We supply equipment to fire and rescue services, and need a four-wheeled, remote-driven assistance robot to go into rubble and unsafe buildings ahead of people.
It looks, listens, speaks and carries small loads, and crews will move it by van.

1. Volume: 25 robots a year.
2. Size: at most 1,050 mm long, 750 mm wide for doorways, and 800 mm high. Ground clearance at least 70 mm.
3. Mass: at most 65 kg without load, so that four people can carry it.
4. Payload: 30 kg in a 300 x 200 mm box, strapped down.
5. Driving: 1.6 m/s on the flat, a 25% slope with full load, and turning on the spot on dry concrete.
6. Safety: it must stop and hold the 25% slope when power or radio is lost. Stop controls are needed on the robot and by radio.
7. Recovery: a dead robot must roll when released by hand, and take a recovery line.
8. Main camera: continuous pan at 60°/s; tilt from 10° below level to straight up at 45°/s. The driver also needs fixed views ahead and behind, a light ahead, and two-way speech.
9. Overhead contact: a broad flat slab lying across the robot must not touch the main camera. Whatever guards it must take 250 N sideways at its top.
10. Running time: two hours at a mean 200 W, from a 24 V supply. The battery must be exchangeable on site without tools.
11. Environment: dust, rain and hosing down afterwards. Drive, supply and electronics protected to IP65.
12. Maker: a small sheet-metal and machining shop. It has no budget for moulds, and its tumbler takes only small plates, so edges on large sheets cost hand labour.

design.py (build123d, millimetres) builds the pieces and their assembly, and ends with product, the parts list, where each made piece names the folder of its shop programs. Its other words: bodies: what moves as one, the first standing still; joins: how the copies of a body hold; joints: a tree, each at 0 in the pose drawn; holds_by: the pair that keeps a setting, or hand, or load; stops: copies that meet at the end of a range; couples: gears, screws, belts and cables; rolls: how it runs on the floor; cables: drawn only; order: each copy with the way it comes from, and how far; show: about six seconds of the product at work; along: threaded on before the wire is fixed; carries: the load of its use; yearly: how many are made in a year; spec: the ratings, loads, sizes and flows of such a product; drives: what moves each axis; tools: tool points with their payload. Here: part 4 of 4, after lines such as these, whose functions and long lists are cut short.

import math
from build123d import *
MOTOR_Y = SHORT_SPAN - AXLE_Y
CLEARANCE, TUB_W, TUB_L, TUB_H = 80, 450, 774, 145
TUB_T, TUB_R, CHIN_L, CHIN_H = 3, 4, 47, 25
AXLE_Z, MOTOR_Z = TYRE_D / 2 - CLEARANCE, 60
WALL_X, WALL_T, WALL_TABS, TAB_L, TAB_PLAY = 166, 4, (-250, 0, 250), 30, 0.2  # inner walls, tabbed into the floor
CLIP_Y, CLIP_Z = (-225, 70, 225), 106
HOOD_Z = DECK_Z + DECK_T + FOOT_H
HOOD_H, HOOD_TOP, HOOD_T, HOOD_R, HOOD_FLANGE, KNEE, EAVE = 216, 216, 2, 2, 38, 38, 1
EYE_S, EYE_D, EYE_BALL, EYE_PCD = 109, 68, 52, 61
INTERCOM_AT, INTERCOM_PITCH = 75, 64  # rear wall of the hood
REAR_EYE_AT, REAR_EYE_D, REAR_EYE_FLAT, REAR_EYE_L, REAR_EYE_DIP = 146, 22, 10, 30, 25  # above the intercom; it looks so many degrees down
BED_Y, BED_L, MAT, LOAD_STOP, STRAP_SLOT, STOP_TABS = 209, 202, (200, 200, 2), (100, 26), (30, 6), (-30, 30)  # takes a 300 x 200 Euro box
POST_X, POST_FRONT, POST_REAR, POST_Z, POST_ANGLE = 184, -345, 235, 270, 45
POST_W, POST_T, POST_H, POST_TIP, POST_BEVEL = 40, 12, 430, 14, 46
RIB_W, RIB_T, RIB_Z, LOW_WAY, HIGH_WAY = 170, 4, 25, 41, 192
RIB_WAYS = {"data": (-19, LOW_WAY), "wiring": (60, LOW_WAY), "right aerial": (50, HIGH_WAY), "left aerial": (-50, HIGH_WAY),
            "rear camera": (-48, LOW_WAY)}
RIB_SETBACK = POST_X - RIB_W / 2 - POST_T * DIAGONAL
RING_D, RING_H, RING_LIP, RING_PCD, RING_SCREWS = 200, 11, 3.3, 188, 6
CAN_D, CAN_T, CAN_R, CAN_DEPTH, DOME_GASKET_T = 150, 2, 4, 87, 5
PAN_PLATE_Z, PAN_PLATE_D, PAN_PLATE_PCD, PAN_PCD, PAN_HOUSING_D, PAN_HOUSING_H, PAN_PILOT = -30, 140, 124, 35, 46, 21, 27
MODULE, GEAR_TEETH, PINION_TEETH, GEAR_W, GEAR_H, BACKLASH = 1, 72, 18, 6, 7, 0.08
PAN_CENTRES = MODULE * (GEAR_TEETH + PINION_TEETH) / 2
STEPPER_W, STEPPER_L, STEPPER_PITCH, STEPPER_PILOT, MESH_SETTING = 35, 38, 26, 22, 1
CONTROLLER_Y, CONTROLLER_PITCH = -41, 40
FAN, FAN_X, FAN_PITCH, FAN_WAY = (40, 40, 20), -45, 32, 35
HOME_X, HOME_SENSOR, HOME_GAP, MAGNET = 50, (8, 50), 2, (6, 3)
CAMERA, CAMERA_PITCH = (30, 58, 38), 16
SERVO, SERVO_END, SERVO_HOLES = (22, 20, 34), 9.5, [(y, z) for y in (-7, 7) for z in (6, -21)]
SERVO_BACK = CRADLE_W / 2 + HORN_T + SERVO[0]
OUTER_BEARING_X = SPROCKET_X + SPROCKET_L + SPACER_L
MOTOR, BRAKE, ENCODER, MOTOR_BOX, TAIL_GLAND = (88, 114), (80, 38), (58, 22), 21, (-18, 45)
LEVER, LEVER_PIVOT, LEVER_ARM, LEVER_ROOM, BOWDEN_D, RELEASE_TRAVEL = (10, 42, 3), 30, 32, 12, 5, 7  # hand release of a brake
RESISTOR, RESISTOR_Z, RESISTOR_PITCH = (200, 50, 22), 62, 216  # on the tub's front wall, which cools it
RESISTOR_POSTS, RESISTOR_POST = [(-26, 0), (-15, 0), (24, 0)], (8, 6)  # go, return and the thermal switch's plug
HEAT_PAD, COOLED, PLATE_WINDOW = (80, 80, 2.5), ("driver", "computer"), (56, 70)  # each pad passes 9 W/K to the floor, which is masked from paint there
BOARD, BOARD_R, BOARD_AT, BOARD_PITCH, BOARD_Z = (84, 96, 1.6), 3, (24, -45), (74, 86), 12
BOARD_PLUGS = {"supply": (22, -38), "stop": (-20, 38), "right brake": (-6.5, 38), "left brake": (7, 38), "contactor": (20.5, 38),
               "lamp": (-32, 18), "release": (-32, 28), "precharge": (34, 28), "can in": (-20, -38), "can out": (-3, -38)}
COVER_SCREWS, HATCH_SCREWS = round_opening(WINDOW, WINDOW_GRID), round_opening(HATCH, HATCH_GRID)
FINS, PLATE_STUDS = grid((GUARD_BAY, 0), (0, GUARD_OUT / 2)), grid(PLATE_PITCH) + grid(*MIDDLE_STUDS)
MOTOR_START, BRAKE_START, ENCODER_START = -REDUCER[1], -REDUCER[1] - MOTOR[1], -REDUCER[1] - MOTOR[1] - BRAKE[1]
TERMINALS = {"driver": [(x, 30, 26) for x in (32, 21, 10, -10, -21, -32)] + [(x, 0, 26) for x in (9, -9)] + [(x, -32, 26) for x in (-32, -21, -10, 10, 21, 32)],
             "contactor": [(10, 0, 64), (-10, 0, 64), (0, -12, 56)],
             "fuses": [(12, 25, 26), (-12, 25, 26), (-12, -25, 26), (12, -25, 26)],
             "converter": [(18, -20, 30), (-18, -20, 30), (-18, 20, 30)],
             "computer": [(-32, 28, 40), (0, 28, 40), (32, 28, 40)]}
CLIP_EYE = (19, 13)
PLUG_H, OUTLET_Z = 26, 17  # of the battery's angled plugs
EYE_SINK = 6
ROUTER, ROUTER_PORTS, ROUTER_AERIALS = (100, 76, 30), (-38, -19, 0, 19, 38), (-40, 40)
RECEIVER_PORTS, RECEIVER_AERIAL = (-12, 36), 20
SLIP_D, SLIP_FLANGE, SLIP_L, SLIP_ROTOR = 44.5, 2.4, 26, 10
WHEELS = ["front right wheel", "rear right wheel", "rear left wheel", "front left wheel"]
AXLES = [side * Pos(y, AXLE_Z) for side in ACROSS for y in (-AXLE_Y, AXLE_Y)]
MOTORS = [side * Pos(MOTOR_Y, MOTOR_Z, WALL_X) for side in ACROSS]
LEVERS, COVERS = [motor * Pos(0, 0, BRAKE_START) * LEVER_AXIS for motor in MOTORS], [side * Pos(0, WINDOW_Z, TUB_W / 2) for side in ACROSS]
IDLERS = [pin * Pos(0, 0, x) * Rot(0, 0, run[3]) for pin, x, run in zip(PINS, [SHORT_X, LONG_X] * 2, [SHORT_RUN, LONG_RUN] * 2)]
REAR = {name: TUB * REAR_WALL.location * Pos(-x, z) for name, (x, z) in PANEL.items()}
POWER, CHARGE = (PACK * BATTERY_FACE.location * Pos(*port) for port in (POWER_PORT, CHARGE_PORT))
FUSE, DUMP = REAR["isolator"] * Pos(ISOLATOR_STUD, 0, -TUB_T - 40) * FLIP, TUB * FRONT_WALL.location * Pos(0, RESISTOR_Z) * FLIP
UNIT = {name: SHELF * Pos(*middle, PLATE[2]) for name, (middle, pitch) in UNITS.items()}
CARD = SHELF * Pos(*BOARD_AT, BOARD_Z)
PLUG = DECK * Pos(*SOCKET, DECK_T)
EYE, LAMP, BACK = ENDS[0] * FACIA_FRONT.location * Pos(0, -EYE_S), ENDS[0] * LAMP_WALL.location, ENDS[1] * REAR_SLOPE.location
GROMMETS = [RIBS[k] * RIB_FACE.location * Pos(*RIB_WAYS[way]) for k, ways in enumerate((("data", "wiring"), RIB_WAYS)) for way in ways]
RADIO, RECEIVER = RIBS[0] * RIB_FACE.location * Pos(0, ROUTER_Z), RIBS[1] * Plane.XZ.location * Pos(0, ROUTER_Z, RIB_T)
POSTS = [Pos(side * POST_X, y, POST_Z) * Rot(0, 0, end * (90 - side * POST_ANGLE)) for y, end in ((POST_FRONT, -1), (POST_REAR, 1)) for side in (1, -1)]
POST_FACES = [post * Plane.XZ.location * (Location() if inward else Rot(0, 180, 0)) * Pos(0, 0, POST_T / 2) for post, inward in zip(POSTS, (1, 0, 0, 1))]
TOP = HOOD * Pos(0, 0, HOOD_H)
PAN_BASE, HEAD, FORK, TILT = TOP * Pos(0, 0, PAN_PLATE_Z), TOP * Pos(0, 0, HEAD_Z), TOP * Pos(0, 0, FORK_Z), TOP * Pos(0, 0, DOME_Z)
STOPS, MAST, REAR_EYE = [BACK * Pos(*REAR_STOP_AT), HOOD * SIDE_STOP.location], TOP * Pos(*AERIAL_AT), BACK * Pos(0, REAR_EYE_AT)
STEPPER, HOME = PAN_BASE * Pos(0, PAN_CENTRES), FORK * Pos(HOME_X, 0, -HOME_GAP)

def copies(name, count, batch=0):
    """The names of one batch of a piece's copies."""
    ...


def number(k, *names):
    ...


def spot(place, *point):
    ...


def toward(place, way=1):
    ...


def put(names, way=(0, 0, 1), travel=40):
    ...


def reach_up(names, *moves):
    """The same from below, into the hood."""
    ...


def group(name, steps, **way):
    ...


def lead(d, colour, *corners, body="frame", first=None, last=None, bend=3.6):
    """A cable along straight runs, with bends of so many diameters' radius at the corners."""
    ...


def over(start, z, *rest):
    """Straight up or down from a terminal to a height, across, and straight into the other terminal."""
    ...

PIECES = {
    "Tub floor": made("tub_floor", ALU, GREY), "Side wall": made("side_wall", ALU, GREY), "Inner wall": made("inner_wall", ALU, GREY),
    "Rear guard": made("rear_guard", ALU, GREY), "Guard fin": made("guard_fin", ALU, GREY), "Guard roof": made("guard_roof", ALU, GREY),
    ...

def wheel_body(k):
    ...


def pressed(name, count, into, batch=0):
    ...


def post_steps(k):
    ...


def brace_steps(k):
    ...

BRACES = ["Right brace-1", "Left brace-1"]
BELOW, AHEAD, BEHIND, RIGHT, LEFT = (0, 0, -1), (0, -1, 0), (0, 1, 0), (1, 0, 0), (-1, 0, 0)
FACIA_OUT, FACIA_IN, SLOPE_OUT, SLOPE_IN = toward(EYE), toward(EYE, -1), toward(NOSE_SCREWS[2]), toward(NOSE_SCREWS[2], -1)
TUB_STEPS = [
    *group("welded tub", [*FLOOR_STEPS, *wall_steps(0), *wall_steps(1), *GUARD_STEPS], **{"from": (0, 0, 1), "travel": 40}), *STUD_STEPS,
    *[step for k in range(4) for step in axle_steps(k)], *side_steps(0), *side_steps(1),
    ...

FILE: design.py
HEAD_STEPS = [
    # The upper bearing is pressed onto the spindle first, by its inner ring; a sleeve then backs the lower one's inner ring while the spindle goes in, so no press loads the balls
    put("Pan housing-1"), put("Pan bearing outer ring-1, Pan bearing inner ring-1", BELOW),
    *group("pan spindle", [put("Pan spindle-1"), put("Pan bearing outer ring-2, Pan bearing inner ring-2", BELOW)], **{"from": (0, 0, 1), "travel": 40}),
    put("Spindle circlip-1", BELOW),
    put("Pan plate-1", BELOW), put("Slip ring-1, Slip ring rotor-1", BELOW), put(copies("Slip ring washer", 3), BELOW), put(copies("Pan housing screw", 3), BELOW),
    put("Pan motor-1, Pan motor shaft-1", BELOW), put("Head controller-1, Head fan-1", BELOW),
    put("Home sensor-1", BELOW, 60), put("Sensor nut-1", BELOW), put("Sensor nut-2"),
    put(copies("Pan motor screw", 6) + copies("Fan screw", 4)), put("Pan pinion-1"), put("Pinion screw-1", RIGHT), put("Pan gear-1")]
DOME_STEPS = [
    put("Camera housing-1"), put(copies("Pillar", 3)), put(copies("Pillar screw", 3) + ["Gland-1", "Vent-2"], BELOW), put("Gland nut-2, Gland nut-3"),
    *group("pan drive", HEAD_STEPS, **{"from": (0, 0, 1), "travel": CAN_DEPTH}), put(copies("Pan plate screw", 3)),
    *group("fork", [put("Camera fork-1"), put(copies("Fork insert", 2)), put("Home magnet-1", BELOW),
                    put("Tilt bearing outer ring-1, Tilt bearing inner ring-1", RIGHT, 10)],
           **{"from": (0, 0, 1), "travel": 50}), put(copies("Fork screw", 3)),
    *group("camera", [put("Camera cradle-1"), put("Pivot insert-1", LEFT), put("Tilt servo-1, Tilt servo horn-1", RIGHT),
                      put(copies("Horn screw", 4), LEFT, 50), put("Zoom camera-1"), put(copies("Zoom camera screw", 2), BELOW)],
           **{"from": (0, 0, 1), "travel": 60}),
    put(copies("Servo screw", 4), RIGHT, 15), put("Pivot screw-1", LEFT, 15), put("Camera shroud-1", travel=90), put(copies("Shroud screw", 2))]
SHELL_STEPS = [  # each sheet takes its press nuts before it is welded in
    put("Hood shell-1"), put(copies("Ring nut", RING_SCREWS), BELOW), put(copies("Load stop", 2)),
    *group("front rib", [put("Hood rib-1"), put(copies("Router nut", 4), AHEAD)], **{"from": AHEAD, "travel": 200}),
    *group("rear rib", [put("Hood rib-2"), put(copies("Router nut", 4, 1), AHEAD)], **{"from": BEHIND, "travel": 300}),
    *group("hood front", [put("Hood front-1"), put(copies("Keeper nut", 4) + copies("Nose nut", 2), BEHIND, 10), put(copies("Nose nut", 2, 1), SLOPE_IN)], **{"from": AHEAD, "travel": 40}),
    *group("hood rear", [put("Hood rear-1"), put(copies("Keeper nut", 4, 1), AHEAD, 10)], **{"from": BEHIND, "travel": 40})]
HOOD_STEPS = [
    *SHELL_STEPS, put("Load mat-1"), put("Front grommet-1", SLOPE_OUT),
    reach_up(copies("Rib grommet", 2), (0, 15, 0)), reach_up(copies("Rib grommet", len(GROMMETS))[2:], (0, -15, 0)),
    *post_steps(0), *post_steps(1), *brace_steps(0), *brace_steps(1), *post_steps(2), *post_steps(3),
    *[put(copies("Brace screw", 2, k), toward(POST_FACES[k], -1), 20) for k in range(4)],
    put("Router-1, Stop receiver-1", BEHIND), put(copies("Router screw", 8), BEHIND), put("Intercom-1", toward(BACK, -1)), put(copies("Intercom screw", 4), toward(BACK)),
    put("Aerial-1"), reach_up(["Aerial nut-1"], (0, 0, -14), (0, -40, 0)), put("Rear camera-1", toward(BACK)), reach_up(["Rear camera nut-1"], toward(BACK, -60)),
    *[step for k, stop in enumerate(STOPS) for step in (put(number(k, "Stop button"), toward(stop)), reach_up(number(k, "Stop contacts"), toward(stop, -20)))],
    *group("nose", [put("Nose-1"), put(copies("Panel insert", 4), FACIA_OUT)], **{"from": AHEAD, "travel": 30}),
    put(copies("Nose screw", 2), AHEAD, 90), put(copies("Nose screw", 2, 1), SLOPE_OUT),
    *group("sensor panel", [put("Sensor panel-1"), put("Drive camera-1", FACIA_OUT), put(copies("Drive camera screw", 3), FACIA_IN),
                            put("Lamp-1", AHEAD, 70), put(copies("Lamp screw", 2), BEHIND)], **{"from": FACIA_OUT, "travel": 70}),
    put(copies("Panel screw", 4), FACIA_OUT), put(copies("Latch keeper", 2), AHEAD), put(copies("Keeper screw", 4), AHEAD),
    put(copies("Latch keeper", 2, 1), BEHIND), put(copies("Keeper screw", 4, 1), BEHIND),
    *group("dome camera", DOME_STEPS, **{"from": (0, 0, 1), "travel": 170}), put("Dome gasket-1", travel=150), put("Dome-1", travel=150),
    put("Dome ring-1", travel=150), put(copies("Ring screw", RING_SCREWS))]
LATCH_STEPS = [step for k, way in enumerate((AHEAD, BEHIND))
               for step in ({"put": copies("Latch", 2, k), "path": [(0, 0, 6), (0, 30 * way[1], 0)]}, put(copies("Latch screw", 4, k), way))]

POST = {name: [spot(UNIT[name], *p) for p in points] for name, points in TERMINALS.items()}
JACK = {name: spot(CARD, *p, BOARD[2]) for name, p in BOARD_PLUGS.items()}
PORT = [spot(RADIO, x, -ROUTER[1] / 2 - 8, ROUTER[2] / 2) for x in ROUTER_PORTS]
LANE_X, LANE_Z = WALL_X - CLIP_EYE[1], CLEARANCE + CLIP_Z + CLIP_EYE[0]
BOX_Z, LOW_Z = CLEARANCE + MOTOR_Z + MOTOR[0] / 2 + 6, HOOD_Z + LOW_WAY
DATA_X, LAMP_X, AERIAL_X, REAR_DATA_X = -RIB_WAYS["data"][0], -RIB_WAYS["wiring"][0], RIB_WAYS["right aerial"][0], RIB_WAYS["rear camera"][0]
STOP_IN, STOP_OUT = [spot(stop, 0, -15, -HOOD_T - 32) for stop in STOPS], spot(STOPS[1], -10, 0, -HOOD_T - 42)
*PHASES, PLUS, MINUS, RIGHT_ENCODER, CHOPPER_PLUS, CHOPPER_MINUS, BUS, OVERHEAT, LEFT_ENCODER = POST["driver"]
DUMP_POST = [spot(DUMP, *p, TUB_T + RESISTOR[2] + RESISTOR_POST[1]) for p in RESISTOR_POSTS]
BRAKE_LEAD, ENCODER_LEAD = ([spot(motor, *TAIL_GLAND, start - size[1] / 2) for motor in MOTORS] for size, start in ((BRAKE, BRAKE_START), (ENCODER, ENCODER_START)))
PLUS_POLE, MINUS_POLE, FUSE_POST = spot(POWER, 4.5, 18.5, OUTLET_Z), spot(POWER, -4.5, 18.5, OUTLET_Z), spot(FUSE, 0, 0, 28)
CHARGE_POLE, CHARGE_INLET, LOOP_Y = spot(CHARGE, 0, 15, OUTLET_Z), spot(REAR["charge"], 0, 0, -20), 288
LEVER_EYES = [spot(lever, 0, LEVER_ARM, way * LEVER[2] / 2) for lever, way in zip(LEVERS, (-1, 1))]
RECEIVER_PORT = [spot(RECEIVER, x, -ROUTER[1] / 2 - 8, ROUTER[2] / 2) for x in RECEIVER_PORTS]
RELEASES, HIGH_Z = ["right brake release", "left brake release"], HOOD_Z + HIGH_WAY
EYE_BACK = spot(Pos(0, EYE_BALL / 2) * EYE, 0, 0, -EYE_SINK)

# Rails: 25.6 V from the battery (100 A) through its plug, the main fuse (80 A) and the isolator; every lead behind that fuse alone is 10 mm2.
# Behind the contactor it feeds the motor driver, 2 x 42 A, set to draw 60 A from the battery at most (each motor 24 A rated, 40 A peak; three 4 mm2 leads).
# The safety board switches on the driver's precharge (10 ohm, 5 W) for 0.3 s at most, and closes the contactor only if the bus has come within 3 V of the battery.
# Above 30 V the driver's chopper burns braking energy in the brake resistor: 25 A peak, 16 A rms, through two 4 mm2 leads; its thermal switch stops the drive.
# Ahead of the contactor it feeds the fuse block: 3 A to the safety board, which makes its own 5 V and 3.3 V, and 5 A to the converter,
# whose 12 V, 6 A feed the computer and, through the deck socket, the router and the stop's receiver. The highest draw is 65 A.
# The safety board switches the contactor's coil, both brakes and, behind a fuse of its own, the lamp.
# Both stop buttons and the radio stop lie in series, and break both the feed and the return of those coils; the brake release's contact breaks their feed.
# CAN joins computer, safety board and driver; the encoders, Hall sensors and thermistors of the motors go to the driver.
# The router powers and reads the drive camera, the rear camera, the intercom and the head controller by PoE;
# that drives the pan motor and the fan, reads the home sensor and, through the slip ring, drives the tilt servo and the zoom camera.
# The charge socket reaches the battery's own port through a 15 A fuse. The battery's circuit is kept off the chassis, so that one chafed lead makes no short.
# Each lead but the power cores, the fan's and the servo's is a sheathed cable with all its cores. Plugs, lugs and cable ties are left out
CABLES = [
    # The pack's three leads hang in loops behind it, so that its plugs lift off and lie on the deck while it comes out
    lead(7, "red", PLUS_POLE, *over((PLUS_POLE[0], LOOP_Y, PLUS_POLE[2]), 112, (FUSE_POST[0], LOOP_Y, FUSE_POST[2])), FUSE_POST),
    lead(7, "black", MINUS_POLE, *over((MINUS_POLE[0], LOOP_Y, MINUS_POLE[2]), 100, (100, LOOP_Y, LANE_Z - 4)), (LANE_X, LOOP_Y, LANE_Z - 4),
         *over(MINUS, LANE_Z - 4, (LANE_X, -90))[::-1][1:]),
    lead(6, "black", CHARGE_POLE, *over((CHARGE_POLE[0], LOOP_Y - 6, CHARGE_POLE[2]), 116, (CHARGE_INLET[0], 327, CHARGE_INLET[2])), CHARGE_INLET),
    lead(7, "red", spot(REAR["isolator"], -18, 0, -47), spot(REAR["isolator"], -45, 0, -47), (LANE_X, TUB_L / 2 - 47, LANE_Z + 4),
         *over(POST["contactor"][0], LANE_Z + 4, (LANE_X, -110))[::-1][1:]),
    lead(7, "red", *over(POST["contactor"][1], 190, PLUS)),
    *[lead(5, colour, (x, math.copysign(MOTOR_Y, -x) - 16, BOX_Z), (x, y, BOX_Z), (x, y, z)) for (x, y, z), colour in zip(PHASES, ("red", "yellow", "blue") * 2)],
    # The brake resistor's go and return, and the pair of its thermal switch
    *[lead(d, colour, post, (post[0], -232, post[2]), (*end[:2], post[2]), end)
      for d, colour, post, end in zip((5, 5, 3), ("red", "orange", "white"), DUMP_POST, (CHOPPER_PLUS, CHOPPER_MINUS, OVERHEAT))],
    lead(4, "grey", *over(BRAKE_LEAD[0], 212, JACK["right brake"])), lead(4, "grey", *over(BRAKE_LEAD[1], 214, (48, -190), JACK["left brake"])),
    lead(4, "grey", *over(ENCODER_LEAD[0], 200, RIGHT_ENCODER)), lead(4, "grey", *over(ENCODER_LEAD[1], 220, LEFT_ENCODER)),
    # The knob's Bowden cables to the brakes' levers, and the lead of its contact
    *[lead(BOWDEN_D, "black", spot(REAR["release"], way * 3, 0, -24), spot(REAR["release"], way * 3, 0, way * 2 - 62), (-LANE_X - way * 4, 275 + way * 3, eye[2]),
           (-LANE_X - way * 4, *eye[1:]), eye, first="brake release", last=lever, bend=6) for way, eye, lever in zip((1, -1), LEVER_EYES, RELEASES)],
    lead(4, "yellow", spot(REAR["release"], 11, 0, -30), spot(REAR["release"], 35, 0, -30), (-LANE_X, TUB_L / 2 - 30, LANE_Z + 5),
         (-LANE_X, -212, LANE_Z + 5), (*JACK["release"][:2], LANE_Z), JACK["release"]),
    lead(3, "orange", *over(JACK["precharge"], 136, (48, -170), spot(UNIT["driver"], 13, -5.5, 26))),
    lead(3, "yellow", *over(POST["contactor"][2], 174, JACK["contactor"])),
    lead(7, "red", spot(UNIT["contactor"], 10, -4, 56), (*POST["fuses"][0][:2], spot(UNIT["contactor"], 0, 0, 56)[2]), POST["fuses"][0]),
    lead(7, "black", *over(spot(UNIT["driver"], -9, -7, 26), 152, (50, -182), POST["fuses"][1])),
    lead(4, "black", *over(POST["fuses"][2], 144, JACK["supply"])), lead(5, "black", *over(POST["fuses"][3], 166, (-30, -262), POST["converter"][0])),
    lead(4, "black", *over(POST["converter"][1], 156, POST["computer"][0])),
    # Service loops, so that the deck can be stood beside the tub
    lead(4, "black", *over(POST["converter"][2], 183, (-125, -345), (-68, -345), spot(PLUG, -6, 2, -20))),
    lead(5, "blue", *over(POST["computer"][1], 176, (-95, -355), (-40, -355), (-40, -235), spot(PLUG, 0, -6, -20))),
    lead(3, "black", *over(JACK["lamp"], 189, (-8, -350), (-52, -350), spot(PLUG, 6, 5, -20))),
    lead(4, "yellow", *over(JACK["stop"], 195, (4, -330), (-46, -330), spot(PLUG, 6, -3, -20))),
    lead(3, "green", *over(POST["computer"][2], 154, JACK["can in"])), lead(3, "green", *over(JACK["can out"], 140, (12, -222), BUS)),
    # Service loops, so that the hood lifts clear before its plug is pulled
    lead(6, "blue", *over(spot(PLUG, -3, -3, 40), LOW_Z + 9, (-63, 0), (-112, 0), (-112, PORT[4][1]), PORT[4])),
    lead(3, "black", *over(spot(PLUG, 5, 5, 40), LOW_Z, (-55, 20), (-125, 20), (-125, -215), (LAMP_X, -215), (LAMP_X, -290))[:-1], spot(LAMP, 0, 0, -60), spot(LAMP, 0, 0, 0)),
    # The stop circuit runs from the plug through the side button and the receiver to the rear button
    lead(5, "yellow", *over(spot(PLUG, 5, -5, 40), LOW_Z + 18, (-25, -80), (-25, 40), (-90, 40), STOP_IN[1])),
    lead(5, "yellow", STOP_OUT, spot(STOPS[1], -10, 0, -90), (0, -110, LOW_Z + 28), (90, -60, LOW_Z + 28), (90, 40, LOW_Z),
         *over(RECEIVER_PORT[0], LOW_Z, (-LAMP_X, 200), (-LAMP_X, 100))[::-1][1:]),
    lead(4, "yellow", *over(RECEIVER_PORT[1], LOW_Z + 20, (RECEIVER_PORT[1][0], 200), STOP_IN[0])),
    lead(5, "blue", EYE_BACK, (0, EYE_BACK[1] + 45, EYE_BACK[2]), *over(PORT[1], LOW_Z, (DATA_X, EYE_BACK[1] + 45))[::-1][1:]),
    lead(5, "blue", spot(BACK, 0, INTERCOM_AT, -30), spot(BACK, 0, INTERCOM_AT, -170), *over(PORT[2], LOW_Z, (-DATA_X, 110), (-DATA_X, POST_REAR - RIB_SETBACK + 30))[::-1][1:]),
    lead(5, "blue", spot(REAR_EYE, 0, 0, -REAR_EYE_L), spot(REAR_EYE, 0, 0, -80), *over(PORT[3], LOW_Z, (REAR_DATA_X, 110), (REAR_DATA_X, 230))[::-1][1:]),
    lead(5, "blue", *over(spot(PAN_BASE, 0, CONTROLLER_Y, -12), LOW_Z, PORT[0])),
    *[lead(3, "black", *over(spot(RADIO, x, ROUTER[1] / 2 + 6, ROUTER[2] / 2), HIGH_Z,
                             *[(-x / 40 * a, b) for a, b in ((88, -70), (88, 60), (AERIAL_X, 120), (AERIAL_X, 190))], spot(MAST, -x / 10, 0, -12))) for x in ROUTER_AERIALS],
    lead(3, "black", *over(spot(RECEIVER, RECEIVER_AERIAL, ROUTER[1] / 2 + 6, ROUTER[2] / 2), HIGH_Z, spot(MAST, 0, -3, -12))),
    lead(2.5, "grey", *over(spot(HOME, 0, 0, -HOME_SENSOR[1]), spot(PAN_BASE, 0, 0, -42)[2], spot(PAN_BASE, 20, CONTROLLER_Y + 8, -12))),
    *[lead(1.5, colour, *[spot(PAN_BASE, x, y, z) for x, y in ((FAN_X, -FAN[1] / 2), (FAN_X, CONTROLLER_Y), (-CONTROLLER_PITCH / 2 - 6, CONTROLLER_Y))])
      for z, colour in ((-5, "red"), (-7, "black"))],
    lead(3, "grey", *over(spot(PAN_BASE, 0, 0, -SLIP_L), HOOD_Z + HOOD_H + PAN_PLATE_Z - 42, spot(PAN_BASE, -12, CONTROLLER_Y + 6, -12))),
    lead(3, "grey", *[spot(PAN_BASE, *p) for p in ((STEPPER_W / 2, PAN_CENTRES, -30), (40, PAN_CENTRES, -30),
                                                   (40, CONTROLLER_Y, -30), (12, CONTROLLER_Y, -30), (12, CONTROLLER_Y, -12))]),
    lead(2.5, "grey", spot(PAN_BASE, -1.5, 0, SLIP_ROTOR), spot(FORK, -1.5, 0, 15), spot(FORK, 0, 52, 15),
         spot(TILT, 0, 52, 0), spot(TILT, 0, CAMERA[1] / 2, 0), body="pan", last="tilt"),
    *[lead(1.2, colour, *over(spot(PAN_BASE, 1.5, y, SLIP_ROTOR), spot(FORK, 0, 0, 14)[2], spot(TILT, SERVO_BACK - SERVO[0] / 2, y, SERVO_END - SERVO[2])), body="pan")
      for y, colour in ((-1.4, "black"), (0, "red"), (1.4, "yellow"))]]

SHAFTS, CHAINS = ["right motor", "left motor"], ["Short chain-1", "Long chain-1", "Short chain-2", "Long chain-2"]
TENSIONERS = [name.replace("wheel", "idler") for name in WHEELS]
product = {
    "name": "Emergency services assistance robot",
    "yearly": 25,
    "pieces": PIECES,
    "bodies": {
        "frame": ["Tub floor-1"],
        **{name: wheel_body(k) for k, name in enumerate(WHEELS)},
        **{name: [*number(k, "Reducer shaft", "Motor sprocket"), *number(4 + k, "Key", "End washer", "End screw")] for k, name in enumerate(SHAFTS)},
        **{name: number(k, "Idler") for k, name in enumerate(TENSIONERS)},
        "brake release": ["Release knob-1"], **{name: number(k, "Brake lever") for k, name in enumerate(RELEASES)},
        "pan": [*number(0, "Pan spindle", "Spindle circlip", "Slip ring rotor", "Pan gear", "Camera fork", "Home magnet", "Tilt servo", "Tilt bearing outer ring", "Camera shroud"),
                *copies("Pan bearing inner ring", 2),
                *copies("Fork screw", 3), *copies("Fork insert", 2), *copies("Servo screw", 4), *copies("Shroud screw", 2)],
        "pan motor": number(0, "Pan motor shaft", "Pan pinion", "Pinion screw"),
        "tilt": [*number(0, "Tilt servo horn", "Camera cradle", "Pivot insert", "Tilt bearing inner ring", "Pivot screw", "Zoom camera"),
                 *copies("Horn screw", 4), *copies("Zoom camera screw", 2)]},
    "joins": [
        *[[wall, "Tub floor-1", "weld"] for wall in [*copies("Side wall", 2), *copies("Inner wall", 2), "Rear guard-1"]],  # TIG, all round; the tabs' slots are welded shut
        *[[plate, other, "weld"] for plate in [*copies("Guard fin", 2), "Guard roof-1"] for other in ("Rear guard-1", "Tub floor-1")],  # TIG
        *[[fin, "Guard roof-1", "weld"] for fin in copies("Guard fin", 2)],  # TIG, at the tabs
        *[[f"Idler bracket-{k}", other, "weld"] for k in (1, 2) for other in (f"Inner wall-{k}", "Tub floor-1")],  # TIG, along both legs and at the foot
        ["Battery strap-1", "Battery hatch-1", "weld"],  # TIG, stitched
        # The mitres and bend reliefs of the lips are welded shut and dressed flat; they are drawn open
        # Nuts, studs and standoffs are clinched by their knurls and undercuts, and the brass inserts melted in; all are drawn at the hole's size
        *[[wall, "Hood shell-1", "weld"] for wall in ["Hood front-1", "Hood rear-1", *copies("Hood rib", 2), *copies("Load stop", 2)]],  # TIG, from inside
        *[join for k in (0, 1) for join in pressed("Deck nut", 7, f"Side wall-{k + 1}", k) + pressed("Outer housing nut", 8, f"Side wall-{k + 1}", k)
          + pressed("Inner housing nut", 6, f"Inner wall-{k + 1}", k) + pressed("Cover nut", len(COVER_SCREWS), f"Side wall-{k + 1}", k)],
        *pressed("Deck nut", 20, "Tub floor-1")[14:], *pressed("Latch nut", 8, "Tub floor-1"),
        *pressed("Plate stud", len(PLATE_STUDS), "Tub floor-1"), *pressed("Battery stud", 4, "Tub floor-1"), *pressed("Resistor stud", 2, "Tub floor-1"),
        *pressed("Foot nut", 4, "Deck-1"), *pressed("Hatch nut", len(HATCH_SCREWS), "Deck-1"), *pressed("Board standoff", 4, "Electronics plate-1"),
        *pressed("Keeper nut", 4, "Hood front-1"), *pressed("Keeper nut", 4, "Hood rear-1", 1),
        *[join for k in range(4) for join in pressed("Brace nut", 2, BRACES[k % 2], k)], *pressed("Nose nut", 4, "Hood front-1"),
        *pressed("Router nut", 4, "Hood rib-1"), *pressed("Router nut", 4, "Hood rib-2", 1), *pressed("Ring nut", RING_SCREWS, "Hood shell-1"),
        *pressed("Panel insert", 4, "Nose-1"),
        *pressed("Fork insert", 2, "Camera fork-1"), *pressed("Pivot insert", 1, "Camera cradle-1"),
        *[[*pair, "press"] for k in range(4) for pair in (number(k, "Axle bearing outer ring", "Outer housing"),
                                                          number(k, "Lip seal", "Outer housing"), number(k, "Axle bearing inner ring", "Axle"),
                                                          number(k, "Floating bearing inner ring", "Axle"))],
        *pressed("Pan bearing outer ring", 1, "Pan housing-1"), *pressed("Pan bearing inner ring", 2, "Pan spindle-1"), ["Tilt bearing outer ring-1", "Camera fork-1", "glue"],
        ["Slip ring rotor-1", "Pan spindle-1", "glue"],  # a bead of silicone, which yields and peels off
        *[[pad, "Battery tray-1", "glue"] for pad in copies("Battery pad", 2)], ["Battery pad-3", "Battery strap-1", "glue"],
        *[[*number(k, "Side gasket", "Side cover"), "glue"] for k in (0, 1)], ["Hatch gasket-1", "Battery hatch-1", "glue"],

        *[[pad, "Electronics plate-1", "glue"] for pad in copies("Heat pad", len(COOLED))],
        ["Load mat-1", "Hood shell-1", "glue"], ["Home magnet-1", "Camera fork-1", "glue"],
        # Each latch draws its loop tight in the keeper and snaps past centre; it is drawn shut, as one solid
        *[[*number(k, "Latch", "Latch keeper"), "linked"] for k in range(4)]],
    "joints": [
        *[{"name": name, "type": "hinge", "on": "frame", "moves": name, "at": spot(axle, 0, 0, OUTER_BEARING_X), "axis": RIGHT} for name, axle in zip(WHEELS, AXLES)],
        *[{"name": name, "type": "hinge", "on": "frame", "moves": name, "at": spot(motor, 0, 0, 0), "axis": RIGHT} for name, motor in zip(SHAFTS, MOTORS)],
        *[{"name": name, "type": "hinge", "on": "frame", "moves": name, "at": spot(idler, 0, 0, 0), "axis": RIGHT} for name, idler in zip(TENSIONERS, IDLERS)],
        {"name": "brake release", "type": "slide", "on": "frame", "moves": "brake release", "at": spot(REAR["release"], 0, 0, 0), "axis": BEHIND,
         "range": [0, RELEASE_TRAVEL], "holds_by": ["Release knob-1", "Release body-1"]},
        *[{"name": name, "type": "hinge", "on": "frame", "moves": name, "at": spot(lever, 0, 0, 0), "axis": AHEAD} for name, lever in zip(RELEASES, LEVERS)],
        {"name": "pan", "type": "hinge", "on": "frame", "moves": "pan", "at": spot(HEAD, 0, 0, 0), "axis": (0, 0, 1)},
        {"name": "pan motor", "type": "hinge", "on": "frame", "moves": "pan motor", "at": spot(STEPPER, 0, 0, 0), "axis": (0, 0, 1)},
        {"name": "tilt", "type": "hinge", "on": "pan", "moves": "tilt", "at": spot(TILT, 0, 0, 0), "axis": LEFT, "range": [-10, 90]}],
    "stops": [{"joint": "brake release", "at": end, "between": ["Release knob-1", "Release body-1"]} for end in (0, RELEASE_TRAVEL)],
    "couples": [
        *[{"follows": SHAFTS[k // 2], "drive": WHEELS[k], "between": [f"Motor sprocket-{k // 2 + 1}", f"Axle sprocket-{k + 1}"], "belt": CHAINS[k]} for k in (0, 3)],
        *[{"follows": WHEELS[k], "drive": SHAFTS[k // 2], "between": [f"Axle sprocket-{k + 1}", f"Motor sprocket-{k // 2 + 1}"], "belt": CHAINS[k]} for k in (1, 2)],
        *[{"follows": name, "drive": SHAFTS[k // 2], "between": [f"Idler-{k + 1}", f"Motor sprocket-{k // 2 + 1}"], "belt": CHAINS[k], "crossed": True} for k, name in enumerate(TENSIONERS)],
        *[{"follows": name, "drive": "brake release", "ratio": math.degrees(1 / LEVER_ARM), "cable": True} for name in RELEASES],
        {"follows": "pan motor", "drive": "pan", "ratio": -GEAR_TEETH / PINION_TEETH, "between": ["Pan pinion-1", "Pan gear-1"]}],
    # 1.36 N m rated and 2.27 peak, through 20:1 and 17:25 at 90%; a loaded turn on dry concrete asks 34 N m of a side.
    # Loaded, the front wheels lift at 630 N of thrust on the level and 590 N on 20 degrees, so both brakes and drives stay under that:
    # the brakes give 450 N (500 with the gears' friction), twice what the rated slope of 25% asks;
    # the driver holds the signed sum of both motors' currents to 48 A, or 554 N, and ramps at 1.5 m/s2, so the peak serves turning only.
    # The computer's IMU halves the speed above 15% and refuses to climb above 20 degrees
    "drives": [  # the rating at a front wheel is that of its whole side
        *[{"joint": WHEELS[k], "by": number(k // 2, "Reducer", "Reducer shaft"), "rated": 36, "peak": 60, "speed": 710, "brake": True} for k in (0, 3)],
        {"joint": "pan", "by": ["Pan motor-1", "Pan motor shaft-1"], "rated": 0.2, "peak": 0.4, "speed": 60},
        {"joint": "tilt", "by": ["Tilt servo-1", "Tilt servo horn-1"], "rated": 0.18, "peak": 0.9, "speed": 45}],
    "rolls": {"along": AHEAD, "wheels": [[name, f"Tyre-{k + 1}"] for k, name in enumerate(WHEELS)]},
    "tools": [{"on": "Hood shell-1", "at": spot(TOP, 0, BED_Y, MAT[2]), "payload_kg": 30}],  # the load stands on the mat behind the dome, between the stops and the rear posts
    "carries": [{"on": ["Hood shell-1"], "newtons": 300}],
    "cables": CABLES,
    "order": [*TUB_STEPS, *group("hood", HOOD_STEPS, **{"from": (0, 0, 1), "travel": 60}), *LATCH_STEPS],
    "show": [{"move": {"roll": 600}, "seconds": 1.8}, {"move": {"pan": 120, "tilt": 60}, "seconds": 1.5},
             {"light": True, "seconds": 0.3}, {"move": {"pan": -120, "tilt": 10}, "seconds": 1.6},
             {"move": {"roll": 0, "pan": 0, "tilt": 0}, "seconds": 1.8}],
    "spec": {"grams": 50000, "volts": 24, "watts": 200, "ip": 65, "run_hours": 2,
             "loads": [{"on": post, "newtons": 250, "way": toward(POST_FACES[k]), "at": spot(POSTS[k], -POST_TIP, 0, POST_H - POST_TIP)}
                       for k, post in ((0, "Front post-1"), (2, "Rear post-1"))]},
}
